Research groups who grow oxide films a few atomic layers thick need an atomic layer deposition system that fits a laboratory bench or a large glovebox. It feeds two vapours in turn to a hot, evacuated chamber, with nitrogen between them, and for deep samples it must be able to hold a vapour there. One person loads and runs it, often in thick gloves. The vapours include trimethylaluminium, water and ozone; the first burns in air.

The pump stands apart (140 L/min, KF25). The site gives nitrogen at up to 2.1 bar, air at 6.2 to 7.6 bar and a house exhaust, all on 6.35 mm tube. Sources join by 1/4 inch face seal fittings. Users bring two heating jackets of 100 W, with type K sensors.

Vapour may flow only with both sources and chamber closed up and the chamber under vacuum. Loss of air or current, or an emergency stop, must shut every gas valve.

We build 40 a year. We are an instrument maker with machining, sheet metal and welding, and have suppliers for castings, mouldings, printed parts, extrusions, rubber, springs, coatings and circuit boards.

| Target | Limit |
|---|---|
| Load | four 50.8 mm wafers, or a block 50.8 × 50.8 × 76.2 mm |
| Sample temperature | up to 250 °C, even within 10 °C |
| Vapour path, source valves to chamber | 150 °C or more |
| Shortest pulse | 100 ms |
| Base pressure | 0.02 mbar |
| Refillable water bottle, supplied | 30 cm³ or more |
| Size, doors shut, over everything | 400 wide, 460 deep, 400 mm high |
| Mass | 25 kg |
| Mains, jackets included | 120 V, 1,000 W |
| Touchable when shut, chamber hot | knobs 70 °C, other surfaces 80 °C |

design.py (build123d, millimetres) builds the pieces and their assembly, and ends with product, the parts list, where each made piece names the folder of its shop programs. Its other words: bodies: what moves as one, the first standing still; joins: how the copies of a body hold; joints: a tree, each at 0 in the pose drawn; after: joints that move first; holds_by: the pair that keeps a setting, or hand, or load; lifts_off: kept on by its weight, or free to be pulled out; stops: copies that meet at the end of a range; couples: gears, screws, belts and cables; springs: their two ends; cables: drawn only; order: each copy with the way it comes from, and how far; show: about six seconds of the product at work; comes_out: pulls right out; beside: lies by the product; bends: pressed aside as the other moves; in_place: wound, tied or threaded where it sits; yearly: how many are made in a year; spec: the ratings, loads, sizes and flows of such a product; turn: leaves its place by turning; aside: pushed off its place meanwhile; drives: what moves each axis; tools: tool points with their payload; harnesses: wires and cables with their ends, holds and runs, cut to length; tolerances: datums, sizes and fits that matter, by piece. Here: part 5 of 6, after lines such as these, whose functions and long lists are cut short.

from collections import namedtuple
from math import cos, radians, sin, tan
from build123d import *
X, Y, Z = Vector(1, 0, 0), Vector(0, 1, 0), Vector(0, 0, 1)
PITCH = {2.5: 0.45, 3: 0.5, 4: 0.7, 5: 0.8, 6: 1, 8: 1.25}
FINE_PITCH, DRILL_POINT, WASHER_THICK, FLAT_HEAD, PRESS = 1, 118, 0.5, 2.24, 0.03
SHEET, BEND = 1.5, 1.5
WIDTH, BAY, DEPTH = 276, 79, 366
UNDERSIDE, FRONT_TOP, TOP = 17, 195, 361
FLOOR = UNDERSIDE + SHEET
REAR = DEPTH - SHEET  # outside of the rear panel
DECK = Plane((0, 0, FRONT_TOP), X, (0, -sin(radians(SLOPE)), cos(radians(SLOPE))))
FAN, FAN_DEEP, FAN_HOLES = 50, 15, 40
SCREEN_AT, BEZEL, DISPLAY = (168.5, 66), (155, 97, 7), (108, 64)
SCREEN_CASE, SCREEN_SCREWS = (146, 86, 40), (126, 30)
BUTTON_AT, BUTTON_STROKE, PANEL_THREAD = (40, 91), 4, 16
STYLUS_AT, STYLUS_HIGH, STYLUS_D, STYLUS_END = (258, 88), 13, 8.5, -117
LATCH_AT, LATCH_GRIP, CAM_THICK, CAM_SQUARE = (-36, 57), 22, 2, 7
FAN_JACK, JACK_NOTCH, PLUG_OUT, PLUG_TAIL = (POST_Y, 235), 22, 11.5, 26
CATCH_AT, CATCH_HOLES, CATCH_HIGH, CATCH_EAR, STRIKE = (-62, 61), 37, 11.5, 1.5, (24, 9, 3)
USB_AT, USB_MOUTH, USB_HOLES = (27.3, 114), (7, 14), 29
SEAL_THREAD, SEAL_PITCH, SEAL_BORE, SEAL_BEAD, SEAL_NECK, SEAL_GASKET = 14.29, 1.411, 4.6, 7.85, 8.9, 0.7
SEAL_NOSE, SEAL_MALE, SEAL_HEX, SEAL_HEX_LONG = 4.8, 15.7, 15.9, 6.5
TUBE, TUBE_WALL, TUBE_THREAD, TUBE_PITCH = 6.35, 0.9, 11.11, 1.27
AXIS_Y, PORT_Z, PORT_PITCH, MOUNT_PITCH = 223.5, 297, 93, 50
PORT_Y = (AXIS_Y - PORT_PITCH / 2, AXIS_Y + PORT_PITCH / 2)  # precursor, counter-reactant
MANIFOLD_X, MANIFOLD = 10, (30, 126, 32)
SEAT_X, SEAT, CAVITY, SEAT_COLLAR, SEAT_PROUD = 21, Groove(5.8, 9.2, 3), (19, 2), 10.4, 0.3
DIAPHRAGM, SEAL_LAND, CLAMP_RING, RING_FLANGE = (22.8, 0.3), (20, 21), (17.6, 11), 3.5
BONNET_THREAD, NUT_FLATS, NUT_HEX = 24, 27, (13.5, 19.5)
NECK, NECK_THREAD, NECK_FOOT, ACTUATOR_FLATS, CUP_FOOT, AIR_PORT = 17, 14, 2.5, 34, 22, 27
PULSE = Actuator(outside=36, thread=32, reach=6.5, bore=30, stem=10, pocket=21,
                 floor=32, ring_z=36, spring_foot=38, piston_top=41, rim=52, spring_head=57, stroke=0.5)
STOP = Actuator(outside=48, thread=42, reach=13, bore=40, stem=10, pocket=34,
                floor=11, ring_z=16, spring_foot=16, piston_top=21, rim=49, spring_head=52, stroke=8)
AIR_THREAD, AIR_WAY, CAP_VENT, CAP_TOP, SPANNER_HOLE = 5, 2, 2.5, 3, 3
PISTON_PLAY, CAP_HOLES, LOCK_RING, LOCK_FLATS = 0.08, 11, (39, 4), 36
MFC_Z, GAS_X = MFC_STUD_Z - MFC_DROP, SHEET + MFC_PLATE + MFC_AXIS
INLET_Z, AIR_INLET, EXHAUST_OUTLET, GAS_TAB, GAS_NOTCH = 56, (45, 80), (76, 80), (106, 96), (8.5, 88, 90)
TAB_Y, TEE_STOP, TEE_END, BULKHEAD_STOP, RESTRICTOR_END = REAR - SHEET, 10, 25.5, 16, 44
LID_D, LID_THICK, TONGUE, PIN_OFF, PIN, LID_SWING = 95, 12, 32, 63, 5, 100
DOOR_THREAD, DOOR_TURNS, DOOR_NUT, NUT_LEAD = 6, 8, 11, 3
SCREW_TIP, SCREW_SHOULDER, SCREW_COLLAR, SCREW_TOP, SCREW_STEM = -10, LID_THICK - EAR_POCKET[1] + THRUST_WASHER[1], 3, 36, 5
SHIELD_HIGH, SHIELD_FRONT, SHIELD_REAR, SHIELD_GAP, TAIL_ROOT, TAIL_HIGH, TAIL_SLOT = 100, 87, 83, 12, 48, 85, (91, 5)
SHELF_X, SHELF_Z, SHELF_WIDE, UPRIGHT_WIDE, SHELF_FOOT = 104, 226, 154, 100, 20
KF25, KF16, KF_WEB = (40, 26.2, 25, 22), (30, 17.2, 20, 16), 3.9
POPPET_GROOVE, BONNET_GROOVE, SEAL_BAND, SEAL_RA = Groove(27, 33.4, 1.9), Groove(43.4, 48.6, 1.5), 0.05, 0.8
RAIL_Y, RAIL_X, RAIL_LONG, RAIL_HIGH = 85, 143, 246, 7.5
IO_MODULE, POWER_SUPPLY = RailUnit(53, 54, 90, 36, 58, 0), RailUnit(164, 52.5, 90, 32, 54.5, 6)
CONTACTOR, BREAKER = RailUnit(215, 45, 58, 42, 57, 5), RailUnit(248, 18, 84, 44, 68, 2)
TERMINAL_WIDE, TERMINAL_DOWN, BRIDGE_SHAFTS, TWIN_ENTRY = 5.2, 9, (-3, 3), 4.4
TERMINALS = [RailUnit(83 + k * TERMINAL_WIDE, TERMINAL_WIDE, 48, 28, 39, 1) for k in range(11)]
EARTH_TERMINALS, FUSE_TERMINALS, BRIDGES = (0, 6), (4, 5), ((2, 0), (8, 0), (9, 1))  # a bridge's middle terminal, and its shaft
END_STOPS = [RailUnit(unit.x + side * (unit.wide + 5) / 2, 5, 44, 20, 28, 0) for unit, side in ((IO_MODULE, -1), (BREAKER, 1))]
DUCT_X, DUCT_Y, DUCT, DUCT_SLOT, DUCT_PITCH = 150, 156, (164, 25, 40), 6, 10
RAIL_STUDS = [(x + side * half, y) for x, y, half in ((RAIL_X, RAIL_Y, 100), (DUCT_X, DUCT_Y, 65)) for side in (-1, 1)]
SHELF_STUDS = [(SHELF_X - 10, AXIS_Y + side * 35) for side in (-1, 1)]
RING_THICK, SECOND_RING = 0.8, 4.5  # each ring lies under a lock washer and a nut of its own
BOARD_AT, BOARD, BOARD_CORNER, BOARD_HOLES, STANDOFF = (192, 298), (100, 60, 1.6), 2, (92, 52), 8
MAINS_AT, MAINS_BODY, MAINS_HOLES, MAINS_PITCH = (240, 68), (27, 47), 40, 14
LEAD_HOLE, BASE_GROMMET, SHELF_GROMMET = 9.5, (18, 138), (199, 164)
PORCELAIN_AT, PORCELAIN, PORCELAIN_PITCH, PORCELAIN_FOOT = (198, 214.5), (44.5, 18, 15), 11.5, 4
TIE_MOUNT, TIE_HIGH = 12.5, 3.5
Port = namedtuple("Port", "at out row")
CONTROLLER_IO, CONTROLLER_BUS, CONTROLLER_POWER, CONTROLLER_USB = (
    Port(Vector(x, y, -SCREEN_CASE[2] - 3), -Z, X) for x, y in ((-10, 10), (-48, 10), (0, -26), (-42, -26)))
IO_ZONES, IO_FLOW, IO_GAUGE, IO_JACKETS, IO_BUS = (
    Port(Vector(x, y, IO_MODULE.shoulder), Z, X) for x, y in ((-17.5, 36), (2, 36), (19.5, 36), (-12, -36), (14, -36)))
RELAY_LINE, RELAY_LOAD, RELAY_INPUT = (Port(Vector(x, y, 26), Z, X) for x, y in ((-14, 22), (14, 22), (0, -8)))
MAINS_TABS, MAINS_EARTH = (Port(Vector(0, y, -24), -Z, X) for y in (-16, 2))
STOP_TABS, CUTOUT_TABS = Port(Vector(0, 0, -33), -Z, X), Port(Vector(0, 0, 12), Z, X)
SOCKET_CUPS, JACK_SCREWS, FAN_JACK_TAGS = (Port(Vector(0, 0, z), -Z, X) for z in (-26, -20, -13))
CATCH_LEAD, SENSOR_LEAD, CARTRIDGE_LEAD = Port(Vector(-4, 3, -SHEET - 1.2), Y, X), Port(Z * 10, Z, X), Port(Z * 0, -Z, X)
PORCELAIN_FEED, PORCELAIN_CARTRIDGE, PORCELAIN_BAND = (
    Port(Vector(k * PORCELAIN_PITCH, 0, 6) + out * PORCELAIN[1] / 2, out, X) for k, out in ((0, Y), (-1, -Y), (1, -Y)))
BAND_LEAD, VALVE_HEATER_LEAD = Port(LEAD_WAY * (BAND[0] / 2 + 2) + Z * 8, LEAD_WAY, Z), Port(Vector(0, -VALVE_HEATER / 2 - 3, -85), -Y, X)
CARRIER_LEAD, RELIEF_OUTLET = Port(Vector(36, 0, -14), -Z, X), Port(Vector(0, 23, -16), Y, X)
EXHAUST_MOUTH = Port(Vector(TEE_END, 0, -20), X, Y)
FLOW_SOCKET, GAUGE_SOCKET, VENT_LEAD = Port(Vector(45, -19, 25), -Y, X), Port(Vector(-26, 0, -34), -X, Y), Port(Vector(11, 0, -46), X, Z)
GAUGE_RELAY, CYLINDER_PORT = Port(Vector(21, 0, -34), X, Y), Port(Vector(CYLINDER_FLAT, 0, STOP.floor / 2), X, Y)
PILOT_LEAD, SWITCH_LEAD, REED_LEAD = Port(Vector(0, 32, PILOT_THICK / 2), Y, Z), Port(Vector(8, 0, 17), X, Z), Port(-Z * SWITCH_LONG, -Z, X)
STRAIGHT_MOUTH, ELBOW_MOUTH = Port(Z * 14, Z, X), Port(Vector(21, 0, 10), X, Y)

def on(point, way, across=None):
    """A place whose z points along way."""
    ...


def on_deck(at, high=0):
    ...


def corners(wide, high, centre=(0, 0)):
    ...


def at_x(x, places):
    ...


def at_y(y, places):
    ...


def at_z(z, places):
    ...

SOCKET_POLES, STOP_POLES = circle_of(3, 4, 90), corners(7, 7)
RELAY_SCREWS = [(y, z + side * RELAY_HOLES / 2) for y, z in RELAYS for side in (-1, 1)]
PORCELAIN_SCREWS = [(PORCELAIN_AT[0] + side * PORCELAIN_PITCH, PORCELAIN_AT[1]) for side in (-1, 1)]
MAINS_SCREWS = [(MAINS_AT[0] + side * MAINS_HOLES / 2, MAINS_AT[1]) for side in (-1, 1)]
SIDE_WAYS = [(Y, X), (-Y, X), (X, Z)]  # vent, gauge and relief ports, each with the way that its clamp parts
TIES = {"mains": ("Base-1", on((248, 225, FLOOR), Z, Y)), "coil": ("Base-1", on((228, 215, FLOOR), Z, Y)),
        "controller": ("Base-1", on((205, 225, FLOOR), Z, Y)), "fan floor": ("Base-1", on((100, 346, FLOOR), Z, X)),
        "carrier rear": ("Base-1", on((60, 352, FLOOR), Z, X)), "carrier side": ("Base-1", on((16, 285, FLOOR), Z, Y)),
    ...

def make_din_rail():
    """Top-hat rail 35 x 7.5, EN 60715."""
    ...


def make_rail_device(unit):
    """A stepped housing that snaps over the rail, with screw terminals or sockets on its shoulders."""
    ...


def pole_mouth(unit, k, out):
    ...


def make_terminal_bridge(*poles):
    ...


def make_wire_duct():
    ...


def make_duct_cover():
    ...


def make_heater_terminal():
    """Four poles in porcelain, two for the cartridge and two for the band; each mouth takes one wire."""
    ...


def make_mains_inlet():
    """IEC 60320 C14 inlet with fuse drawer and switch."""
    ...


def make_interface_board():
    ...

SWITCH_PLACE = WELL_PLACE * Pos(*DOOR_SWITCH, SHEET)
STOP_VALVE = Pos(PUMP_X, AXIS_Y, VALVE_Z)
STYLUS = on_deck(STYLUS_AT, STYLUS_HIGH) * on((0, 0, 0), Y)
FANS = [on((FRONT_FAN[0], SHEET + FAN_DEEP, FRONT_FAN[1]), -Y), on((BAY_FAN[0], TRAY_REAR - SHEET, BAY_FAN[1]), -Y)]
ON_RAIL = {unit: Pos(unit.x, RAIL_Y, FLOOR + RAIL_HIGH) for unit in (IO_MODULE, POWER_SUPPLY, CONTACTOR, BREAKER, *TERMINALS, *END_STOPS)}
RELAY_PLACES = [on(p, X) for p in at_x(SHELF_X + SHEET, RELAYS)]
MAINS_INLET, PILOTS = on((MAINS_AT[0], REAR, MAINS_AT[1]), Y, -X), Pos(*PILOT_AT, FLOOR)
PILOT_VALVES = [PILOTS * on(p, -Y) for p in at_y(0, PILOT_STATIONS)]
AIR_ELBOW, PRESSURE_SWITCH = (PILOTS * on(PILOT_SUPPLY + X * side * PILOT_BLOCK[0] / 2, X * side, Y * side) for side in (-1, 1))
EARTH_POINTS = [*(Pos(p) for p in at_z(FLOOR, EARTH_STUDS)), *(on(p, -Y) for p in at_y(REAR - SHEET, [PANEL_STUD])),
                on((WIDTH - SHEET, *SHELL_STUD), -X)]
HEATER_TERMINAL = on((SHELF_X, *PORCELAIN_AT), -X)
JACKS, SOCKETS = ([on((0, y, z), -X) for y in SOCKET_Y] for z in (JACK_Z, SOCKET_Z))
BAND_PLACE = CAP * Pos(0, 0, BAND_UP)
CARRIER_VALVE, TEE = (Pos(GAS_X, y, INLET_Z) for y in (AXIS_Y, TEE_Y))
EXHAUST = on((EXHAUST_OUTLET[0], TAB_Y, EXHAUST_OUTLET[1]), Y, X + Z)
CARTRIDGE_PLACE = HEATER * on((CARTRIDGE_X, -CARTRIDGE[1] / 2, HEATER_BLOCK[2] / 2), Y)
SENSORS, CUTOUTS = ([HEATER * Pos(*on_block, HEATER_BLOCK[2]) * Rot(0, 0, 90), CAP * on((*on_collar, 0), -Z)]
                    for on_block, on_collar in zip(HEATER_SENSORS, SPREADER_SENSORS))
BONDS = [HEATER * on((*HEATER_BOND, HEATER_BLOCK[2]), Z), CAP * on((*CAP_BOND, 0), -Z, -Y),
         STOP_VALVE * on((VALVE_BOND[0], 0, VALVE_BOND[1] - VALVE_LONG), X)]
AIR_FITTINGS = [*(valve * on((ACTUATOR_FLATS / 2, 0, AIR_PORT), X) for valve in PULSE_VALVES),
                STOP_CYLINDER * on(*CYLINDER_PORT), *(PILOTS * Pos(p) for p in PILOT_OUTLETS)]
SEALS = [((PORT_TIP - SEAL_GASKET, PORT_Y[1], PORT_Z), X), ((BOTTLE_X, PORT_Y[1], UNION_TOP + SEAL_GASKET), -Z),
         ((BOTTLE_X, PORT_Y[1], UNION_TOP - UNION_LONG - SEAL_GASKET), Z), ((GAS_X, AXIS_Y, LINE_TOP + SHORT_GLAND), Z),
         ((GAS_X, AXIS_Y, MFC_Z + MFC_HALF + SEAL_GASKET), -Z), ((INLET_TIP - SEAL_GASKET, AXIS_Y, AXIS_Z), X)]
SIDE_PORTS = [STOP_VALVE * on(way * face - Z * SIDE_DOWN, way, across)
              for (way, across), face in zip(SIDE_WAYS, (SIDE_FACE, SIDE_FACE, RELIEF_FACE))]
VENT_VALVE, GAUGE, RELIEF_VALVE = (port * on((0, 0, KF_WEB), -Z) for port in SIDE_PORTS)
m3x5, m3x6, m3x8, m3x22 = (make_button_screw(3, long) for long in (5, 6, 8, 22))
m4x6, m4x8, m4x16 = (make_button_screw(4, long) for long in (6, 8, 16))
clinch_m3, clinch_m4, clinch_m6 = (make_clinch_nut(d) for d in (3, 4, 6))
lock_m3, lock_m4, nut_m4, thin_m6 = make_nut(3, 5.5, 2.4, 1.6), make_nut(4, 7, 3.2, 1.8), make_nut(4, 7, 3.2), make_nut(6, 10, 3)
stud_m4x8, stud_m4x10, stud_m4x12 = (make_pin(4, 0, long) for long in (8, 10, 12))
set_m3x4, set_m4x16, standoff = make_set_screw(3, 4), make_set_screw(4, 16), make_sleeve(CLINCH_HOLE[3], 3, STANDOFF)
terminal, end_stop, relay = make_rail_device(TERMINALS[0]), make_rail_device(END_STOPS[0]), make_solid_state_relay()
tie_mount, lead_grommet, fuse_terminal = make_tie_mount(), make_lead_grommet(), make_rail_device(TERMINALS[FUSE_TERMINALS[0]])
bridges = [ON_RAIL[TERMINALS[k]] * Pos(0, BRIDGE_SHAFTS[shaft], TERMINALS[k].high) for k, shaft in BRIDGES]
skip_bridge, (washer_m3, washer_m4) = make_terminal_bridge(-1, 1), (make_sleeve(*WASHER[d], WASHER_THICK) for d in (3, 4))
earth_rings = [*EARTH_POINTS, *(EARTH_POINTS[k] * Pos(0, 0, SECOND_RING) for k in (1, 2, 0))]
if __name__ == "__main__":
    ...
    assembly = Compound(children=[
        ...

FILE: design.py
        # Electrics
        *[Pos(p) * stud_m4x8 for p in at_z(UNDERSIDE, RAIL_STUDS + SHELF_STUDS)],  # Base stud
        *[Pos(p) * nut_m4 for p in at_z(FLOOR + 1, RAIL_STUDS) + at_z(FLOOR + SHEET, SHELF_STUDS)],  # Stud nut
        *[place * Pos(0, 0, -SHEET) * stud_m4x12 for place in EARTH_POINTS],  # Earth stud
        *[place * Pos(0, 0, RING_THICK) * washer_m4 for place in earth_rings],  # Earth lock washer
        *[place * Pos(0, 0, RING_THICK + WASHER_THICK) * nut_m4 for place in earth_rings],  # Earth nut
        Pos(RAIL_X, RAIL_Y, FLOOR) * make_din_rail(),  # DIN rail-1
        *[ON_RAIL[unit] * end_stop for unit in END_STOPS],  # Rail end stop
        ON_RAIL[IO_MODULE] * make_rail_device(IO_MODULE),  # IO module-1
        *[ON_RAIL[unit] * terminal for k, unit in enumerate(TERMINALS) if k not in EARTH_TERMINALS + FUSE_TERMINALS],  # Terminal block
        *[ON_RAIL[TERMINALS[k]] * fuse_terminal for k in FUSE_TERMINALS],  # Fuse terminal
        *[ON_RAIL[TERMINALS[k]] * terminal for k in EARTH_TERMINALS],  # Earth terminal
        bridges[0] * make_terminal_bridge(-1, 0, 1),  # Neutral bridge-1
        *[place * skip_bridge for place in bridges[1:]],  # Supply bridge
        ON_RAIL[POWER_SUPPLY] * make_rail_device(POWER_SUPPLY),  # Power supply-1
        ON_RAIL[CONTACTOR] * make_rail_device(CONTACTOR),  # Contactor-1
        ON_RAIL[BREAKER] * make_rail_device(BREAKER),  # Circuit breaker-1
        Pos(DUCT_X, DUCT_Y, FLOOR) * make_wire_duct(),  # Wire duct-1
        Pos(DUCT_X, DUCT_Y, FLOOR + DUCT[2]) * make_duct_cover(),  # Duct cover-1
        *[place * tie_mount for _, place in TIES.values()],  # Tie mount
        *[place * lead_grommet for place in (Pos(*BASE_GROMMET, FLOOR), on((SHELF_X, *SHELF_GROMMET), -X))],  # Lead grommet
        *[place * relay for place in RELAY_PLACES],  # Solid state relay
        *[on(p, X) * m4x8 for p in at_x(SHELF_X + SHEET + 3, RELAY_SCREWS)],  # Relay screw
        HEATER_TERMINAL * make_heater_terminal(),  # Heater terminal-1
        *[on(p, -X) * m3x8 for p in at_x(SHELF_X - PORCELAIN_FOOT, PORCELAIN_SCREWS)],  # Heater terminal screw
        *[on(p, X) * clinch_m3 for p in at_x(SHELF_X + SHEET, PORCELAIN_SCREWS)],  # Heater terminal nut
        MAINS_INLET * make_mains_inlet(),  # Mains inlet-1
        *[on(p, Y) * m3x8 for p in at_y(REAR + 3, MAINS_SCREWS)],  # Mains inlet screw
        Pos(*BOARD_AT, UNDERSIDE + STANDOFF) * make_interface_board(),  # Interface board-1
        *[Pos(p) * standoff for p in at_z(UNDERSIDE, corners(*BOARD_HOLES, BOARD_AT))],  # Board standoff
        *[Pos(p) * m3x6 for p in at_z(UNDERSIDE + STANDOFF + BOARD[2], corners(*BOARD_HOLES, BOARD_AT))],  # Board screw
    ])


# ======== The product

def made(name, material, finish, **more):
    return {name: {"folder": name.lower().replace(" ", "_"), "material": material, "finish": finish, **more}}


def unit(name, finish, grams, **more):
    return {"bought": name, "finish": finish, "grams": grams, **more}


def standard(size, *names, finish="stainless steel", **more):
    return {name: {"bought": size, "finish": finish, **more} for name in names}


def rubber_ring(size, place, rubber="FKM"):
    return standard(f"ORING {size}", f"{place} O-ring", finish="black rubber", material=f"rubber {rubber}")


def thread(male, d, pitch, start, end):
    return {"male": male, "d": d, "pitch": pitch, "from": [0, 0, start], "to": [0, 0, end]}


def cap_thread(size, male):
    root = size.rim - size.reach
    return thread(male, size.thread, FINE_PITCH, *((root - 0.3, size.rim - 2) if male else (size.rim, root)))


def tapped(points, way, size, depth):
    return [{"male": False, "d": size, "pitch": PITCH[size], "from": list(Vector(p)), "to": list(Vector(p) + way * depth)} for p in points]


def sealing(d, z):
    """A plane face on which a vacuum seal of that diameter bears."""
    return {"at": [0, -d / 2, z], "place": SEAL_BAND, "ra": SEAL_RA}


def fit(d, z, band, x=0):
    """A round face about z."""
    return {"at": [x - d / 2, 0, z], "size": band}


def toleranced(*features):
    return {"general": "ISO 2768-mK", "features": list(features)}


def copies(name, first, last):
    return [f"{name}-{k}" for k in range(first, last + 1)]


def joined(names, other, how):
    return [[name, other, how] for name in names]


def put(names, way=None, travel=20):
    step = {"put": [names] if isinstance(names, str) else names}
    return step if way is None else {**step, "from": list(way), "travel": travel}


def led_in(name, *moves):
    return {"put": [name], "path": [list(move) for move in moves]}


def group(name, *steps):
    return {"group": name, "steps": list(steps)}


def gland_with_nut(k):
    """The nut goes onto the gland of face seal k before the gland is welded on."""
    gland = f"Short gland-{k}" if k < len(SEALS) else "Long gland-1"
    way = SEALS[k - 1][1]
    return [group(f"gland {k}", put(gland), put(f"Face seal nut-{k}", -way, 50)), put(f"@gland {k}", way)]


def new_gasket(k):
    return put(f"Face seal gasket-{k}", SEALS[k - 1][1], 15)


def pulse_valve(k):
    return [
        group(f"piston {k}", put(f"Valve piston-{k}"), put(f"Piston O-ring-{k}", X), put(f"Stem O-ring-{k}", -X, 30)),
        group(f"actuator {k}", put(f"Clamp ring-{k}"), put(f"Bonnet nut-{k}", X), put(f"Valve bonnet-{k}", X), put(f"@piston {k}", X, 55),
              put(f"Valve spring-{k}", X), put(f"Valve cap-{k}", X)),
        put(f"Valve seat-{k}", X), put(f"Diaphragm-{k}", X), put(f"@actuator {k}", X), put(f"Cap lock ring-{k}", X), put(f"Air fitting-{k}", -Z)]


def earth_nut(k, way):
    return [put(f"Earth lock washer-{k}", way), put(f"Earth nut-{k}", way)]


def side_port(k):
    way, across = SIDE_WAYS[k - 1]
    return [put(f"KF16 ring-{k}", way), put(f"KF16 O-ring-{k}", way), put(SIDE_UNITS[k - 1], way),
            *(put(f"{name}-{2 * k - back}", across * side) for name in ("KF16 clamp half", "Clamp screw") for back, side in ((1, 1), (0, -1)))]


def along(place, z):
    return list((place * Pos(0, 0, z)).position)


def tether():
    """The stylus's cord: a lead from the holder, the coils beside the deck, and a loop to the ferrule."""
    x, top, long, radius, turns = WIDTH + 4.5, 91, 95, 2.8, 44
    coils = [(x + radius * cos(radians(90 * k)), top - long * k / (4 * turns), radius * sin(radians(90 * k)) - 1) for k in range(4 * turns + 1)]
    lead = [(STYLUS_AT[0] + 7, STYLUS_AT[1] + 18, STYLUS_HIGH), (x - 3, top + 10, 4)]
    loop = [(x + 1, top - long - 8, 1), (x - 8, top - long - 22, 6), (STYLUS_AT[0] + 2, STYLUS_AT[1] + STYLUS_END - 5, STYLUS_HIGH - 1)]
    return [["frame", list(on_deck(p[:2], p[2]).position)] for p in lead + coils + loop] + [["stylus", along(STYLUS, STYLUS_END)]]


PAINT, STAINLESS, BLACK = "#b4b1b3 paint", "stainless steel", "black plastic"
DC01, SS304, SS316L, AL6061 = "steel DC01", "stainless steel 304", "stainless steel 316L", "aluminium 6061-T6"
DX51D, AL5052, SS303 = "galvanised steel DX51D", "aluminium 5052-H32", "stainless steel 303"
BRONZE, CERAMIC, PEEK, PFA = "bronze CuSn12", "ceramic machinable", "PEEK", "PFA"
UP, UNSCREWED, SCREW_PLAY = DECK.z_dir, DOOR_TURNS * 360, LID_THICK + SHIELD_GAP - SCREW_SHOULDER - SCREW_COLLAR
MALE_SEAL = (True, SEAL_THREAD, SEAL_PITCH)
MALE_SPAN = (SEAL_NOSE + 1, SEAL_MALE - 2.5)
CONTROLLER = "5 inch resistive touchscreen PLC 24 V 6 W"
STOP_SWITCH = "emergency stop switch 16 mm, latching, twist release, 2 NC"
STYLUS_SET = "tethered stylus with friction holder"
FAN_UNIT = "fan 50 x 50 x 15 with brushless motor, 24 V 1.5 W"
PIANO_HINGE = "piano hinge 30 x 1.2 x 333, half swaged"
DUST_CAP, BARREL_PLUG = "dust cap 18 with riveted strap", "angled barrel plug 5.5 x 2.1"
LATCH = "quarter-turn latch M16, slotted insert, with detents"
AIR_STUD = [thread(True, AIR_THREAD, PITCH[AIR_THREAD], 0, -4)]
SIDE_STUBS = [*copies("Side stub", 1, 2), "Relief stub-1"]
WETTED = ["Bottle-1", "Bottle base-1", "Check valve-1", "Manifold-1", *copies("Male port", 1, 3), *copies("Valve seat", 1, 2), "Chamber cap-1",
          "Chamber tube-1", "Chamber flange-1", "Chamber stub-1", "Chamber door-1", "Showerhead-1", "Chuck-1", "Stop valve body-1",
          "Poppet-1", "Stop valve bellows-1", "Stop valve bonnet-1", "Pump tube-1", "Pump flange-1", *SIDE_STUBS]
RAIL_COPIES = {END_STOPS[0]: "Rail end stop-1", IO_MODULE: "IO module-1",
               **dict(zip(TERMINALS, ["Earth terminal-1", *copies("Terminal block", 1, 3), *copies("Fuse terminal", 1, 2),
                                      "Earth terminal-2", *copies("Terminal block", 4, 7)])),
               POWER_SUPPLY: "Power supply-1", CONTACTOR: "Contactor-1", BREAKER: "Circuit breaker-1", END_STOPS[1]: "Rail end stop-2"}
SIDE_UNITS = ["Vent valve-1", "Vacuum gauge-1", "Relief valve-1"]
BRIDGE_COPIES = ["Neutral bridge-1", *copies("Supply bridge", 1, 2)]
TIE_COPIES = dict(zip(TIES, copies("Tie mount", 1, len(TIES))))


# ======== Wiring

def ties_on(sheet):
    return [TIE_COPIES[name] for name, (host, _) in TIES.items() if host == sheet]


def end(copy, by, place, port, poles=(), **more):
    """Where a harness meets a port of a unit; poles: its contacts, if they don't stand in a row."""
    mouth = Plane(place * on(*port))
    pins = {"pins": {str(k): list((place * Pos(*p, port.at.Z)).position) for k, p in enumerate(poles, 1)}} if poles else {}
    return {"on": copy, "by": by, "at": list(mouth.origin), "out": list(mouth.z_dir), "row": list(mouth.x_dir), **pins, **more}


def rail_end(unit, out, first=0, count=1, entry=0):
    """Ferrules in neighbouring poles of a rail device, or in neighbouring terminals; entry: the left (-1) or right (1) of twin mouths."""
    mouth = pole_mouth(unit, first + (count - 1) / 2, out) + X * entry * TWIN_ENTRY / 2
    return end(RAIL_COPIES[unit], "ferrule", ON_RAIL[unit], Port(mouth, out, X), pitch=unit.wide / unit.poles)


def board_end(ref):
    return {"board": "Interface board-1", "ref": ref, "keyed": "by length, and by a label that matches the board's legend"}


def relay_end(k, port, by="ferrule", **more):
    return end(f"Solid state relay-{k}", by, RELAY_PLACES[k - 1], port, **more)


def io_end(by, port):
    return end("IO module-1", by, ON_RAIL[IO_MODULE], port, keyed="coding pins")


def controller_end(by, port):
    return end("Touchscreen controller-1", by, on_deck(SCREEN_AT), port)


def porcelain_end(port):
    return end("Heater terminal-1", "ferrule", HEATER_TERMINAL, port, pitch=PORCELAIN_PITCH)


def stud_end(k, out=-Y, high=0):
    return end(f"Earth stud-{k}", "ring M4", EARTH_POINTS[k - 1], Port(Z * high, out, Z))


def fitting(copy, place, at, out):
    return end(copy, "fitting", place, Port(at, out, None))


def tie(name, bundle):
    seat = Plane(TIES[name][1] * Pos(0, 0, TIE_HIGH + bundle / 2))
    return {name: {"tie": TIE_COPIES[name], "at": list(seat.origin), "along": list(seat.x_dir)}}


def fork(name, at, way):
    return {name: {"at": list(at), "along": list(Vector(way).normalized())}}


def run(*via, cover=None, duct=False):
    """Dressed by hand along its points."""
    return {"via": [list(v) if isinstance(v, tuple) else v for v in via], "dressed": True,
            **({"cover": cover} if cover else {}), **({"in": "Wire duct-1"} if duct else {})}


def front_slot(x, z):
    return x, DUCT_Y - DUCT[1] / 2, z


def rear_slot(x, z):
    return x, DUCT_Y + DUCT[1] / 2, z


def harness(name, after, ends, runs, wires=(), cables=(), holds=None):
    return {"name": name, "after": after, "ends": ends, "holds": holds or {}, "runs": runs, "wires": list(wires), "cables": list(cables)}


def link(name, after, a, b, way, size, amps, cores, holds=None):
    """Wires from end a to end b, pin to pin; cores: each net with its colour."""
    wires = [[net, f"a.{k}", f"b.{k}", f"{size} {colour}", amps] for k, (net, colour) in enumerate(cores, 1)]
    return harness(name, after, {"a": a, "b": b}, [way], wires, holds=holds)


def cable(name, after, a, b, way, kind, d, holds=None, **more):
    return harness(name, after, {"a": a, "b": b}, [way], cables=[{"kind": kind, "d": d, "from": "a", "to": "b", **more}], holds=holds)


def type_k_pairs(*kinds):
    """Thermocouples reach the IO module on type K extension wire: yellow is plus, red minus."""
    return [[f"TC{k}{sign}", f"sensor{k}.{pin}", f"io.{2 * k + pin - 2}", f"{kind} {colour}", 0]
            for k, kind in enumerate(kinds, 1) for pin, sign, colour in ((1, "+", "yellow"), (2, "-", "red"))]


ON_BASE, IN_SHELL, CHAMBER_IN, BEFORE_COVERS = BRIDGE_COPIES[0], "@shell", "Leg foot screw-1", "Clamp screw-8"
# Every mains wire bears the breaker's 10 A; near the heaters a glass-fibre sleeve takes the place of nylon ties
FEED, BRANCH, NEAR_MAINS = (f"AWG{gauge} PTFE 600 V" for gauge in (16, 18, 26))
# What ends on the chamber is nickel wire in mica and glass, for 450 C, welded on or in a bare nickel lug
HOT_WIRE, GLASS_SLEEVE = "AWG18 mica-glass nickel 600 V", "white sleeve"
SIGNAL, TYPE_K, HOT_TYPE_K = "AWG26", "AWG24 PTFE", "AWG24 glass braid"
LINE, NEUTRAL, EARTH, DC = ("L", "black"), ("N", "white"), ("PE", "green-yellow"), [("+24V", "red"), ("0V", "black")]
ZONES = ["JACKET1", "JACKET2", "MANIFOLD", "CHAMBER"]
# The interlocks lie in series: +24V > stop button > SAFE > pressure switch > AIR > chamber door > SHUT > gauge's relay > SEALED > source door > GUARD
FEEDS = {"JACKET1": "SAFE", "JACKET2": "SAFE", "MANIFOLD": "SAFE", "CHAMBER": "SEALED", "REACTANT": "GUARD", "PRECURSOR": "GUARD",
         "PUMP": "SHUT", "CARRIER": "SEALED", "VENT": "AIR", "CONTACTOR": "COIL"}
STATES, PILOT_NETS = ["SAFE", "GUARD", "SHUT", "AIR"], [(FEEDS[net], net) for net in ("REACTANT", "PRECURSOR", "PUMP")]
COLOURS = ["brown", "red", "orange", "yellow", "green", "blue", "violet", "grey", "white", "black", "pink", "brown", "red", "orange"]

MAINS_WIRING = [
    link("Mains feed", ON_BASE, end("Mains inlet-1", "spade 4.8", MAINS_INLET, MAINS_TABS, pitch=MAINS_PITCH), rail_end(BREAKER, Y, 0, 2),
         run("a", 148, (240, 296, 60), (241, 282, 88), (246, 258, 60), "mains", 102, (248, 175, 42), "b", cover="twisted"), FEED, 7.2,
         [LINE, NEUTRAL], tie("mains", 4)),
    link("Earth lead", "Earth nut-3", end("Mains inlet-1", "spade 4.8", MAINS_INLET, MAINS_EARTH), stud_end(3, Y),
         run("a", 130, (246, 306, 88), (254, 325, 135), (254, 352, 143), "b"), FEED, 0, [EARTH]),
    link("Base bond", ON_BASE, stud_end(3, (X - 2 * Y).normalized(), SECOND_RING), stud_end(1, Y),
         run("a", 122, (265, 350, 88), (266, 318, 72), (264, 320, 48), (260, 335, 30), "b"), FEED, 0, [EARTH]),
    link("Shell bond", IN_SHELL, stud_end(2, Y, SECOND_RING), stud_end(4, X),
         run("a", 106, (265, 222, 38), (269, 195, 50), "b"), FEED, 0, [EARTH]),
    link("Earth terminal lead", ON_BASE, stud_end(2), rail_end(TERMINALS[6], Y),
         run("a", 210, (256, 160, 24), (232, 152, 38), (111, 152, 38), front_slot(110, 38), (114, 124, 44), "b", duct=True), FEED, 0, [EARTH]),
    link("Breaker link", ON_BASE, rail_end(BREAKER, -Y, 0, 2), rail_end(CONTACTOR, -Y, 2, 2, 1), run("a", 60, (236, 16, 62), "b"), FEED, 7.2,
         [LINE, NEUTRAL]),
    link("Supply link", ON_BASE, rail_end(CONTACTOR, -Y, 2, 2, -1), rail_end(POWER_SUPPLY, -Y, 4, 2),
         run("a", 74, (212, 24, 54), (198, 13, 50), "b"), BRANCH, 0.9, [LINE, NEUTRAL]),
    link("Switched neutral", ON_BASE, rail_end(CONTACTOR, Y, 3, entry=-1), rail_end(TERMINALS[3], Y),
         run("a", 186, front_slot(220, 51), (208, 154, 49), (112, 154, 52), front_slot(100, 50), "b", duct=True), FEED, 5.8,
         [("N_SWITCHED", "white")]),

    harness("Switched line", ON_BASE,
            {"contactor": rail_end(CONTACTOR, Y, 2, entry=-1), **{f"relay{k}": relay_end(k, RELAY_LINE, pitch=TWIN_ENTRY) for k in (1, 3, 4)},
             "relay2": relay_end(2, RELAY_LINE._replace(at=RELAY_LINE.at - X * TWIN_ENTRY / 2))},
            [run("contactor", 138, front_slot(210, 53), (198, 159, 54), (160, 159, 53), rear_slot(150, 52), (150, 182, 66), "relay1", duct=True),
             run("relay1", 78, (149, 184.5, 95), (149, 184.5, 128), "relay3"), run("relay3", 78, (158, 195, 143), (158, 224, 143), "relay4"),
             run("relay4", 78, (149, 234.5, 128), (149, 234.5, 95), "relay2")],
            [["L_SWITCHED", a, b, f"{FEED} black", amps] for a, b, amps in (
                ("contactor.1", "relay1.1", 5.8), ("relay1.2", "relay3.1", 5), ("relay3.2", "relay4.1", 4.2), ("relay4.2", "relay2.1", 0.9))]),
    harness("Jacket feeds", ON_BASE, {"terminals": rail_end(TERMINALS[4], Y, 0, 2), **{f"relay{k}": relay_end(k, RELAY_LOAD) for k in (1, 2)}},
            [run("terminals", 114, front_slot(110, 45), (112, 157, 45), (138, 159, 45), rear_slot(140, 45), (141, 182, 58), "fork"),
             run("fork", 30, (146, 209, 72), "relay1"), run("fork", 78, (144, 245, 67), (146, 259, 73), "relay2")],
            [[f"L_{ZONES[k - 1]}", f"relay{k}.1", f"terminals.{k}", f"{BRANCH} brown", 0.9] for k in (1, 2)],
            holds=fork("fork", (142, 196, 66), Y)),
    harness("Jacket sockets", IN_SHELL,
            {"terminals": rail_end(TERMINALS[0], -Y, 0, 7),
             **{f"socket{k}": end(f"Heater socket-{k}", "solder", SOCKETS[k - 1], SOCKET_CUPS, SOCKET_POLES) for k in (1, 2)}},
            [run("terminals", 120, (99, 30, 64), (98, 48, 90), (86, 76, 102), "fork", cover="ties"), run("fork", 48, "socket1"),
             run("fork", 48, "socket2")],
            [wire for k in (1, 2) for wire in ([f"L_{ZONES[k - 1]}", f"terminals.{k + 4}", f"socket{k}.2", f"{BRANCH} brown", 0.9],
                                               ["N_SWITCHED", f"terminals.{k + 2}", f"socket{k}.3", f"{BRANCH} white", 0.9],
                                               ["PE", f"terminals.{EARTH_TERMINALS[k - 1] + 1}", f"socket{k}.1", f"{BRANCH} green-yellow", 0])],
            holds=fork("fork", (68, 82.5, 105), X)),
    harness("Heaters", CHAMBER_IN,
            {"terminals": rail_end(TERMINALS[0], Y, 0, 3), **{f"relay{k}": relay_end(k, RELAY_LOAD) for k in (3, 4)},
             "porcelain": porcelain_end(PORCELAIN_FEED),
             "cutout1": end("Manifold cutout-1", "flag 4.8", CUTOUTS[0], Port(CUTOUT_TABS.at + Z * 2, -Y, X), pitch=10),
             "cutout2": end("Chamber cutout-1", "weld", CUTOUTS[1], Port(CUTOUT_TABS.at + Z * 5, Z, X), pitch=10),
             **{f"bond{k}": end(f"Bond screw-{k}", "ring M4", BONDS[k - 1], Port(Z * 0, X, Z)) for k in (1, 2)}},
            [run("terminals", 94, front_slot(90, 45), rear_slot(90, 47), "heaters low", 50, "heaters high", 26, "relays", cover="ties"),
             run("relays", 52, (92, *SHELF_GROMMET), "loads"), run("relays", 54, "porcelain"),
             run("loads", 44, (146, 208, 158), "relay3"), run("loads", 96, (146, 215, 168), (148, 260, 158), "relay4"),
             run("relays", 92, (84, 186, 180), (84, 192, 215), "chamber", cover=GLASS_SLEEVE), run("chamber", 36, (100, 198, 248), "bond2"),
             run("chamber", 68, (68, 203, 275), "top", cover=GLASS_SLEEVE), run("top", 62, (62, 214, 326), "cutout2"),
             run("top", 72, (60, 206, 338), "cutout1", cover=GLASS_SLEEVE), run("top", 92, (54, 225, 324), (64, 255, 333), "bond1")],
            [["L_MANIFOLD", "relay3.1", "cutout1.1", f"{BRANCH} orange", 0.9], ["L_CARTRIDGE", "cutout1.2", "porcelain.1", f"{BRANCH} black", 0.9],
             ["L_CHAMBER", "relay4.1", "cutout2.1", f"{HOT_WIRE} brown", 3.3], ["L_BAND", "cutout2.2", "porcelain.4", f"{HOT_WIRE} red", 3.3],
             ["N_SWITCHED", "terminals.2", "porcelain.2", f"{BRANCH} white", 0.9],
             ["N_SWITCHED", "terminals.3", "porcelain.3", f"{BRANCH} white", 3.3],
             ["PE", "terminals.1", "bond2.1", f"{HOT_WIRE} green-yellow", 0], ["PE", "bond2.1", "bond1.1", f"{HOT_WIRE} green-yellow", 0]],
            holds={**tie("heaters low", 4.4), **tie("heaters high", 4.4), **fork("relays", (90, 186, 150), Z),
                   **fork("loads", (124, *SHELF_GROMMET), X), **fork("chamber", (84, 197, 238), Z), **fork("top", (60, 203, 298), Z)}),
    link("Band heater leads", CHAMBER_IN, end("Band heater-1", "lead", BAND_PLACE, BAND_LEAD, pitch=3.2), porcelain_end(PORCELAIN_BAND),
         run("a", 114, (126, 271, 241), (102, 262, 242), (94, 226, 254), "b", cover=GLASS_SLEEVE), HOT_WIRE, 3.3,
         [("N_SWITCHED", "white"), ("L_BAND", "red")]),
    link("Stop valve heater leads", BEFORE_COVERS, end("Stop valve heater-1", "lead", STOP_VALVE, VALVE_HEATER_LEAD, pitch=2.5),
         rail_end(CONTACTOR, Y, 2, 2, 1), run("a", 100, (208, 165, 108), (218, 150, 76), "b", cover=GLASS_SLEEVE), BRANCH, 0.5,
         [("L_SWITCHED", "black"), ("N_SWITCHED", "white")]),
    link("Stop valve bond", BEFORE_COVERS, end("Bond screw-3", "ring M4", BONDS[2], Port(Z * 0, X, Z)), stud_end(1, -Y, SECOND_RING),
         run("a", 126, (246, 252, 102), (258, 262, 66), (260, 278, 30), "b"), BRANCH, 0, [EARTH]),
    link("Cartridge leads", CHAMBER_IN, end("Cartridge heater-1", "lead", CARTRIDGE_PLACE, CARTRIDGE_LEAD, pitch=3),
         porcelain_end(PORCELAIN_CARTRIDGE),
         run("a", 156, (22, 152, 322), (42, 150, 280), (90, 178, 254), "b", cover=GLASS_SLEEVE), BRANCH, 0.9,
         [("L_CARTRIDGE", "black"), ("N_SWITCHED", "white")]),
]

CONTROL_WIRING = [
    link("Supply output", ON_BASE, rail_end(POWER_SUPPLY, Y, 1, 2), rail_end(TERMINALS[7], Y, 0, 2),
         run("a", 84, front_slot(150, 46), (149, 152, 44), (121, 152, 43), front_slot(120, 44), "b"), "AWG20", 1.1, DC),
    link("Board supply", ON_BASE, rail_end(TERMINALS[9], Y, 0, 2), board_end("J1"),
         run("a", 180, front_slot(130, 34), (131, 157, 34), (159, 159, 34), rear_slot(160, 33), (157, 215, 24), "b", cover="twisted"),
         "AWG22", 0.6, [("+24V>+24V_IN", "red"), DC[1]]),
    link("Contactor coil", ON_BASE, board_end("J4"), rail_end(CONTACTOR, Y, 0, 2),
         run("a", 52, "coil", 116, (206, 186, 28), rear_slot(200, 31), front_slot(200, 46), "b", cover="twisted"),
         "AWG24", 0.13, [("COIL", "red"), ("CONTACTOR", "blue")], tie("coil", 2.8)),
    harness("Relay inputs", ON_BASE, {"board": board_end("J6"),
                                      **{f"relay{k}": relay_end(k, RELAY_INPUT, "pluggable 3.81 2") for k in range(1, 5)}},
            [run("board", 60, (128, 288, 42), (142, 282, 54), "fork", cover="ties"),
             run("fork", 22, "lower"), run("lower", 22, "relay2"), run("lower", 66, (160, 211, 48), "relay1"),
             run("fork", 58, (163, 260, 85), "upper"), run("upper", 22, "relay4"), run("upper", 66, (160, 211, 113), "relay3")],
            [wire for k, zone in enumerate(ZONES, 1) for wire in ([FEEDS[zone], f"board.{2 * k - 1}", f"relay{k}.1", f"{NEAR_MAINS} red", 0.02],
                                                                  [zone, f"board.{2 * k}", f"relay{k}.2", f"{NEAR_MAINS} blue", 0.02])],
            holds={**fork("fork", (162, 270, 58), Y), **fork("lower", (162, 252, 50), Y), **fork("upper", (162, 252, 112), Y)}),
    harness("Pilot leads", ON_BASE,
            {"board": board_end("J5"),
             **{f"valve{k}": end(f"Pilot valve-{k}", "lead", place, PILOT_LEAD, pitch=1.5) for k, place in enumerate(PILOT_VALVES, 1)}},
            [run("board", 70, (130, 309, 45), (124, 304, 74), "near", cover="ties"), run("near", 26, "valve3"), run("near", 17, "far"),
             run("far", 30, "valve2"), run("far", 50, (64, 301, 86), "valve1")],
            [wire for k, (feed, net) in enumerate(PILOT_NETS, 1) for wire in (
                [feed, f"board.{2 * k - 1}", f"valve{k}.1", f"{SIGNAL} red", 0.05], [net, f"board.{2 * k}", f"valve{k}.2", f"{SIGNAL} black", 0.05])],
            holds={**fork("near", (106, 301, 82), X), **fork("far", (90, 301, 86), X)}),
    link("Pressure switch lead", ON_BASE, board_end("J10"), end("Pressure switch-1", "lead", PRESSURE_SWITCH, SWITCH_LEAD, pitch=1.5),
         run("a", 60, (148, 341, 37), (126, 340, 40), "b", cover="twisted"), SIGNAL, 0.24, [("SAFE", "brown"), ("AIR", "blue")]),
    link("Carrier valve lead", "@nitrogen", board_end("J12"), end("Carrier valve-1", "lead", CARRIER_VALVE, CARRIER_LEAD, pitch=1.5),
         run("a", 134, (168, 353, 24), (110, 356, 22), "carrier rear", 100, (22, 346, 22), "carrier side", 86, (26, 250, 23), (50, 228, 26), "b",
             cover="twisted"),
         "AWG24", 0.09, [(FEEDS["CARRIER"], "red"), ("CARRIER", "blue")], {**tie("carrier rear", 2.8), **tie("carrier side", 2.8)}),
    link("Front fan lead", IN_SHELL, rail_end(TERMINALS[9], -Y, 0, 2),
         end("Fan frame-1", "lead", FANS[0], Port(Vector(FAN / 2, -11, 1.5), X, Y), pitch=1.3),
         run("a", 56, (138, 34, 45), (150, 23, 45), "b", cover="bonded"), SIGNAL, 0.07, DC),
    link("Controller supply", IN_SHELL, rail_end(TERMINALS[7], -Y, 0, 2), controller_end("pluggable 3.81 2", CONTROLLER_POWER),
         run("a", 162, (123, 34, 62), (140, 50, 105), (166, 76, 140), "b", cover="twisted"), "AWG20", 0.55, DC),
    link("Controller lines", IN_SHELL, board_end("J2"), controller_end("pluggable 3.81 14", CONTROLLER_IO),
         run("a", 42, "controller", 226, (198, 190, 36), (182, 174, 72), (165, 135, 125), "b", cover="grey braid"), SIGNAL, 0.01,
         zip([f"{net}_ON" for net in FEEDS] + [f"{net}_OK" for net in STATES], COLOURS), tie("controller", 6.4)),
    link("Stop button", IN_SHELL, board_end("J3"), end("Emergency stop switch-1", "spade 2.8", on_deck(BUTTON_AT), STOP_TABS, STOP_POLES),
         run("a", 314, (180, 215, 24), rear_slot(180, 28), (166, 154, 29), (60, 156, 29), (18, 164, 50), "stop", 140, (22, 156, 135), "b",
             cover="ties"),
         "AWG22", 0.3, [("+24V", "red"), ("SAFE", "orange"), ("+24V", "red"), ("COIL", "yellow")], tie("stop", 4)),
    link("Fan jack lead", IN_SHELL, board_end("J8"), end("Fan jack-1", "solder", on((0, *FAN_JACK), -X), FAN_JACK_TAGS, pitch=4),
         run("a", 80, (156, 347, 27), "fan floor", 150, (30, 338, 28), (8, 324, 52), "fan low", 96, "fan high", 68, (28, 340, 222), "b",
             cover="twisted"),
         SIGNAL, 0.07, DC, {**tie("fan floor", 2.4), **tie("fan low", 2.4), **tie("fan high", 2.4)}),
    link("Vent valve lead", BEFORE_COVERS, board_end("J7"), end("Vent valve-1", "lead", VENT_VALVE, VENT_LEAD, pitch=1.5),
         run("a", 158, (214, 343, 45), (224, 330, 115), (230, 335, 158), "b", cover="twisted"), "AWG24", 0.13,
         [(FEEDS["VENT"], "red"), ("VENT", "blue")]),
    harness("Chamber interlocks", BEFORE_COVERS,
            {"board": board_end("J11"), "gauge": end("Vacuum gauge-1", "pluggable 3.81 2", GAUGE, GAUGE_RELAY),
             "door": end("Door switch-1", "lead", SWITCH_PLACE, REED_LEAD, pitch=1.5)},
            [run("board", 120, (264, 301, 42), (269, 292, 105), "gauge rear", 95, "gauge front", 50, "fork", cover="ties"),
             run("fork", 48, (258, 124, 170), "gauge", cover="twisted"),
             run("fork", 64, "chamber door", 102, (258, 124, 230), (218, 128, 240), (212, 138, 254), "door", cover="twisted")],
            [["AIR", "board.1", "door.1", "AWG24 PTFE blue", 0.23], ["SHUT", "board.2", "door.2", "AWG24 PTFE orange", 0.23],
             ["SHUT", "board.3", "gauge.1", "AWG24 orange", 0.19], ["SEALED", "board.4", "gauge.2", "AWG24 yellow", 0.19]],
            holds={**tie("gauge rear", 3.4), **tie("gauge front", 3.4), **tie("chamber door", 2.6), **fork("fork", (268, 130, 148), Z)}),
    link("Door contact", "@tray", {**board_end("J9"), "fitted_in_place": True},
         end("Magnetic catch-1", "lead", Pos(*CATCH_AT, FLOOR), CATCH_LEAD, pitch=1.3),
         run("a", 306, (170, 215, 24), rear_slot(171, 28), (166, 159, 27), (60, 162, 24), (28, 146, 30), (*BASE_GROMMET, FLOOR), (14, 135, 11.5),
             "door near", 44, "door far", 32, "b", cover="sleeve"), SIGNAL, 0.09, [("SEALED", "black"), ("GUARD", "black")],
         {**tie("door near", 3), **tie("door far", 3)}),
    link("Bay fan lead", "Fan plug-1",
         {"on": "Fan jack-1", "drawn": "Fan plug-1", "by": "barrel", "at": [-PLUG_OUT, FAN_JACK[0], FAN_JACK[1] - PLUG_TAIL], "out": [0, 0, -1]},
         end("Fan frame-2", "lead", FANS[1], Port(Vector(-6, -FAN / 2, FAN_DEEP - 1.5), -Y, X), pitch=1.3),
         {"via": ["a", 135, "b"], "cover": "bonded"}, SIGNAL, 0.07, DC),
]

SIGNAL_WIRING = [
    harness("Jacket sensors", IN_SHELL,
            {"io": io_end("pluggable 3.81 4", IO_JACKETS),
             **{f"sensor{k}": end(f"Thermocouple jack-{k}", "screw", JACKS[k - 1], JACK_SCREWS, pitch=8) for k in (1, 2)}},
            [run("io", 42, "fork", cover="ties"), run("fork", 90, (50, 62, 138), (48, 92, 133), "sensor1", cover="twisted"),
             run("fork", 40, (41, 58, 127), "sensor2", cover="twisted")], type_k_pairs(TYPE_K, TYPE_K),
            holds=fork("fork", (43, 49, 112), Z)),
    harness("Zone sensors", CHAMBER_IN,
            {"io": io_end("pluggable 3.81 4", IO_ZONES),
             **{f"sensor{k}": end(f"Thermocouple-{k}", "lead", SENSORS[k - 1], SENSOR_LEAD, pitch=1.2) for k in (1, 2)}},
            [run("io", 98, (24, 130, 112), "sensors low", 116, "sensors high", cover="ties"),
             run("sensors high", 110, (10, 145, 325), (24, 165, 351), "sensor1", cover="twisted"),
             run("sensors high", 136, (30, 146, 308), (66, 165, 324), (78, 192, 327), "sensor2", cover="twisted")],
            type_k_pairs(TYPE_K, HOT_TYPE_K), holds={**tie("sensors low", 2.8), **tie("sensors high", 2.8)}),
    cable("Flow controller cable", BEFORE_COVERS, io_end("pluggable 3.81 5", IO_FLOW),
          end("Mass flow controller-1", "D-sub 9", Pos(GAS_X, AXIS_Y, MFC_Z), FLOW_SOCKET), run("a", 148, (58, 124, 155), "b"),
          "5x0.14 screened cable", 4.7,
          cores=[["+24V", "1", "7", "brown", 0.17], ["0V", "2", "4", "white", 0.17], ["FLOW_SET", "3", "3", "green", 0.01],
                 ["FLOW", "4", "2", "yellow", 0.01], ["FLOW_COMMON", "5", "8", "grey", 0.01]]),
    cable("Gauge cable", BEFORE_COVERS, io_end("pluggable 3.81 3", IO_GAUGE), end("Vacuum gauge-1", "M8 3", GAUGE, GAUGE_SOCKET),
          run("a", 150, (78, 122, 138), (108, 123, 168), "b"), "3x0.14 screened cable", 4.1,
          cores=[["+24V", "1", "1", "brown", 0.05], ["0V", "2", "3", "blue", 0.05], ["PRESSURE", "3", "2", "black", 0.01]]),
    cable("Bus cable", IN_SHELL, io_end("RJ45", IO_BUS), controller_end("RJ45", CONTROLLER_BUS),
          ["a", 135, "b"], "Cat6 patch cable", 3.8, amps=0.3),
    cable("USB lead", IN_SHELL, end("USB socket-1", "lead", on((SHEET, *USB_AT), -X), Port(Z * -30, -Z, X)),
          controller_end("USB-A", CONTROLLER_USB),
          run("a", 148, (78, 34, 114), (106, 68, 114), (123, 82, 132), "b"), "USB cable", 3.5, amps=0.5),
]

AIR_ENDS = [end(f"Air fitting-{k}", "fitting", place, STRAIGHT_MOUTH) for k, place in enumerate(AIR_FITTINGS, 1)]
ACTUATOR_ENDS, PILOT_ENDS = AIR_ENDS[:3], AIR_ENDS[3:]
HOSES = [
    cable("Precursor valve air", BEFORE_COVERS, PILOT_ENDS[1], ACTUATOR_ENDS[0],
          ["a", 140, [88, 300, 115], "precursor air", 148, [68, 215, 228], "b"], "PFA hose 4x2.5", 4, tie("precursor air", 4)),
    cable("Reactant valve air", BEFORE_COVERS, PILOT_ENDS[0], ACTUATOR_ENDS[1],
          ["a", 132, "reactant air", 120, "b"], "PFA hose 4x2.5", 4, tie("reactant air", 4)),
    cable("Stop valve air", BEFORE_COVERS, PILOT_ENDS[2], ACTUATOR_ENDS[2], ["a", 180, [125, 325, 100], [185, 305, 88], "b"],
          "PFA hose 4x2.5", 4),
    cable("Air supply", BEFORE_COVERS, fitting("Tube nut-2", Pos(AIR_INLET[0], TAB_Y, AIR_INLET[1]), (0, -30.7, 0), -Y),
          end("Air elbow-1", "fitting", AIR_ELBOW, ELBOW_MOUTH), ["a", 165, [44, 285, 86], [39, 254, 62], "b"], "PU hose 6.35x4", TUBE),
    cable("Vent nitrogen", BEFORE_COVERS, fitting("Vent restrictor-1", TEE, Z * RESTRICTOR_END, Z),
          fitting("Vent valve-1", SIDE_PORTS[0], (-25, 0, KF_WEB + 24), -X), ["a", 215, [50, 296, 162], "b"], "PFA hose 6.35x4", TUBE),
    cable("Relief exhaust", BEFORE_COVERS, end("Relief valve-1", "fitting", RELIEF_VALVE, RELIEF_OUTLET),
          end("Bulkhead elbow-1", "fitting", EXHAUST, EXHAUST_MOUTH), ["a", 290, [261, 300, 180], [222, 332, 196], [165, 342, 180], "b"],
          "PFA hose 6.35x4", TUBE),
]

product = {
    "name": "Benchtop atomic layer deposition system",
    "yearly": 40,
    "pieces": {
        # Cabinet and source bay
        **made("Base", DC01, PAINT), **made("Left wall", DC01, PAINT), **made("Front shell", DC01, PAINT),
        **made("Deck", DC01, PAINT), **made("Top cover", DC01, PAINT), **made("Rear panel", DC01, PAINT),
        **made("Source tray", DC01, PAINT), **made("Door wrap", DC01, PAINT), **made("Door roof", DC01, PAINT),
        **made("Hatch cover", DC01, PAINT), **made("Catch strike", DC01, PAINT),
        **made("Latch keeper", DX51D, "zinc steel"), **made("Latch cam", SS304, STAINLESS),
        **made("Screen clamp", DC01, "zinc steel"), **made("Port plate", SS304, STAINLESS), **made("Pump port plate", SS304, STAINLESS),
        # Sources, manifold and gas
        **made("Bottle", SS316L, STAINLESS), **made("Bottle base", SS316L, STAINLESS), **made("Gallery plug", SS316L, STAINLESS),
        **made("Manifold", SS316L, STAINLESS, set=True, threads=[
            {"male": False, "d": BONNET_THREAD, "pitch": FINE_PITCH, "from": [MANIFOLD[0], y - AXIS_Y, 0], "to": [SEAT_X + 1.5, y - AXIS_Y, 0]}
            for y in PORT_Y]),
        **made("Male port", SS316L, STAINLESS, threads=[thread(*MALE_SEAL, *(-z for z in MALE_SPAN))]),
        **made("Valve seat", PFA, "white plastic"), **made("Valve piston", SS303, STAINLESS),
        **made("Valve bonnet", SS316L, STAINLESS,
               threads=[thread(True, NECK_THREAD, FINE_PITCH, NECK_FOOT + 0.7, CLAMP_RING[1] - 2), cap_thread(PULSE, False)]),
        **made("Clamp ring", SS316L, STAINLESS, threads=[thread(False, NECK_THREAD, FINE_PITCH, CLAMP_RING[1], DIAPHRAGM[1] + 0.8)]),
        **made("Bonnet nut", SS316L, "silver", threads=[thread(True, BONNET_THREAD, FINE_PITCH, RING_FLANGE + 0.7, NUT_HEX[0] - 3)]),
        **made("Valve cap", AL6061, "aluminium",
               threads=[thread(True, PULSE.thread, FINE_PITCH, PULSE.rim - PULSE.reach + 0.5, PULSE.spring_head + CAP_TOP)]),
        **made("Cap lock ring", SS303, STAINLESS, threads=[thread(False, PULSE.thread, FINE_PITCH, LOCK_RING[1], 0)]),
        **made("Pilot manifold", AL6061, "aluminium"),
        **made("Valve spring", SS304, STAINLESS), **made("Manifold spacer", CERAMIC, "white plastic"),
        **made("Heater block", AL6061, "aluminium"), **made("Flow controller plate", AL5052, "aluminium"),
        **made("Nitrogen line", SS316L, STAINLESS), **made("Nitrogen stub", SS316L, STAINLESS),
        # Chamber and pump line
        **made("Chamber cap", SS316L, STAINLESS), **made("Chamber tube", SS316L, STAINLESS), **made("Chamber flange", SS316L, STAINLESS),
        **made("Chamber stub", SS316L, STAINLESS), **made("Showerhead", SS316L, STAINLESS), **made("Chuck", AL6061, "aluminium"),
        **made("Heat spreader", AL6061, "aluminium"), **made("Loading rod", SS304, STAINLESS),
        **made("Chamber door", AL6061, "aluminium"), **made("Hinge fork", SS304, STAINLESS), **made("Door screw", SS303, STAINLESS),
        **made("Door nut", BRONZE, "bronze"), **made("Thrust washer", BRONZE, "bronze"),
        **made("Clamp knob", PEEK, BLACK), **made("Door handle", PEEK, BLACK), **made("Door shield", AL5052, PAINT),
        **made("Shield spacer", CERAMIC, "white plastic"), **made("Chamber spacer", CERAMIC, "white plastic"),
        **made("Chamber leg", SS304, STAINLESS), **made("Chamber shelf", DX51D, "zinc steel"),
        **made("Reflector", AL5052, "aluminium"), **made("Door well", SS304, STAINLESS),
        **made("Stop valve body", SS316L, STAINLESS), **made("Pump tube", SS316L, STAINLESS), **made("Side stub", SS316L, STAINLESS),
        **made("Poppet", SS316L, STAINLESS), **made("Stop valve bellows", SS316L, STAINLESS), **made("Stop valve bonnet", SS316L, STAINLESS),
        **made("Pump flange", SS316L, STAINLESS), **made("Relief stub", SS316L, STAINLESS), **made("Stem bush", BRONZE, "bronze"),
        **made("Cylinder spacer", CERAMIC, "white plastic"), **made("Cylinder sleeve", PEEK, BLACK),
        **made("Stop valve cylinder", AL6061, "aluminium", threads=[cap_thread(STOP, False)]),
        **made("Stop valve cap", AL6061, "aluminium", threads=[cap_thread(STOP, True)]),
        **made("Stop valve piston", SS303, STAINLESS), **made("Stop valve spring", SS304, STAINLESS),
        **made("Interface board", "FR4", "green plastic"),

        # Bought units outside
        "Touchscreen controller": unit(CONTROLLER, BLACK, 330, threads=tapped(at_z(-SCREEN_CASE[2], corners(*SCREEN_SCREWS)), Z, 3, 8)),
        "Touch glass": unit(CONTROLLER, "#6e6a6a plastic", 20),
        "Emergency stop switch": unit(STOP_SWITCH, "#dc9a48 plastic", 16, threads=[thread(True, PANEL_THREAD, 1, 0, -12)]),
        "Emergency stop button": unit(STOP_SWITCH, "#b01c28 plastic", 6),
        "Stylus holder": unit(STYLUS_SET, "black rubber", 14, material="TPE"),
        "Stylus": unit(STYLUS_SET, BLACK, 7), "Stylus ferrule": unit(STYLUS_SET, "chrome", 4),
        "Fan frame": unit(FAN_UNIT, BLACK, 13), "Fan rotor": unit(FAN_UNIT, BLACK, 7),
        "Hinge fixed leaf": unit(PIANO_HINGE, PAINT, 80, material=DC01), "Hinge door leaf": unit(PIANO_HINGE, PAINT, 62, material=DC01),
        "Latch housing": unit(LATCH, STAINLESS, 30, threads=[thread(True, PANEL_THREAD, 1, 0, 1 - LATCH_GRIP)]),
        "Latch gasket": unit("sealing washer 16 x 23 x 1", BLACK, 0.3, material="PA6"),
        "Latch insert": unit(LATCH, STAINLESS, 18, threads=[thread(False, 4, PITCH[4], -LATCH_GRIP - CAM_THICK, 8 - LATCH_GRIP)]),
        "Panel nut": unit("panel nut M16 x 1", "zinc steel", 3, threads=[thread(False, PANEL_THREAD, 1, 0, 4)]),
        "Cam washer": unit("large washer 4.3 x 12 x 1", STAINLESS, 1), "Leg washer": unit("heavy washer DIN 7349 4.3 x 12 x 1.6", STAINLESS, 1.2),
        "Chamber washer": unit("heavy washer DIN 7349 5.3 x 15 x 2", STAINLESS, 2.4),
        "Pump port washer": unit("mudguard washer 4.3 x 20 x 1.25", STAINLESS, 3),
        "Knob pin": unit("slotted spring pin ISO 8752 2 x 16", STAINLESS, 0.25, material="stainless spring steel 301"),
        "Chamber shim": unit("laminated shim 5.5 x 16 x 2, peeled to fit", STAINLESS, 1.4, material=SS304),
        "Levelling foot": unit("levelling foot M6, base 19", "blackened steel", 18, threads=[thread(True, 6, 1, 13, 30)]),
        "Magnetic catch": unit("magnetic catch 20 N with reed interlock contact", "white plastic", 12),
        "Grommet": unit("grommet 17 x 28 x 36", "black rubber", 6, material="rubber EPDM"),
        "Thermocouple jack": unit("miniature type K thermocouple panel jack", "#dcb43c plastic", 6),
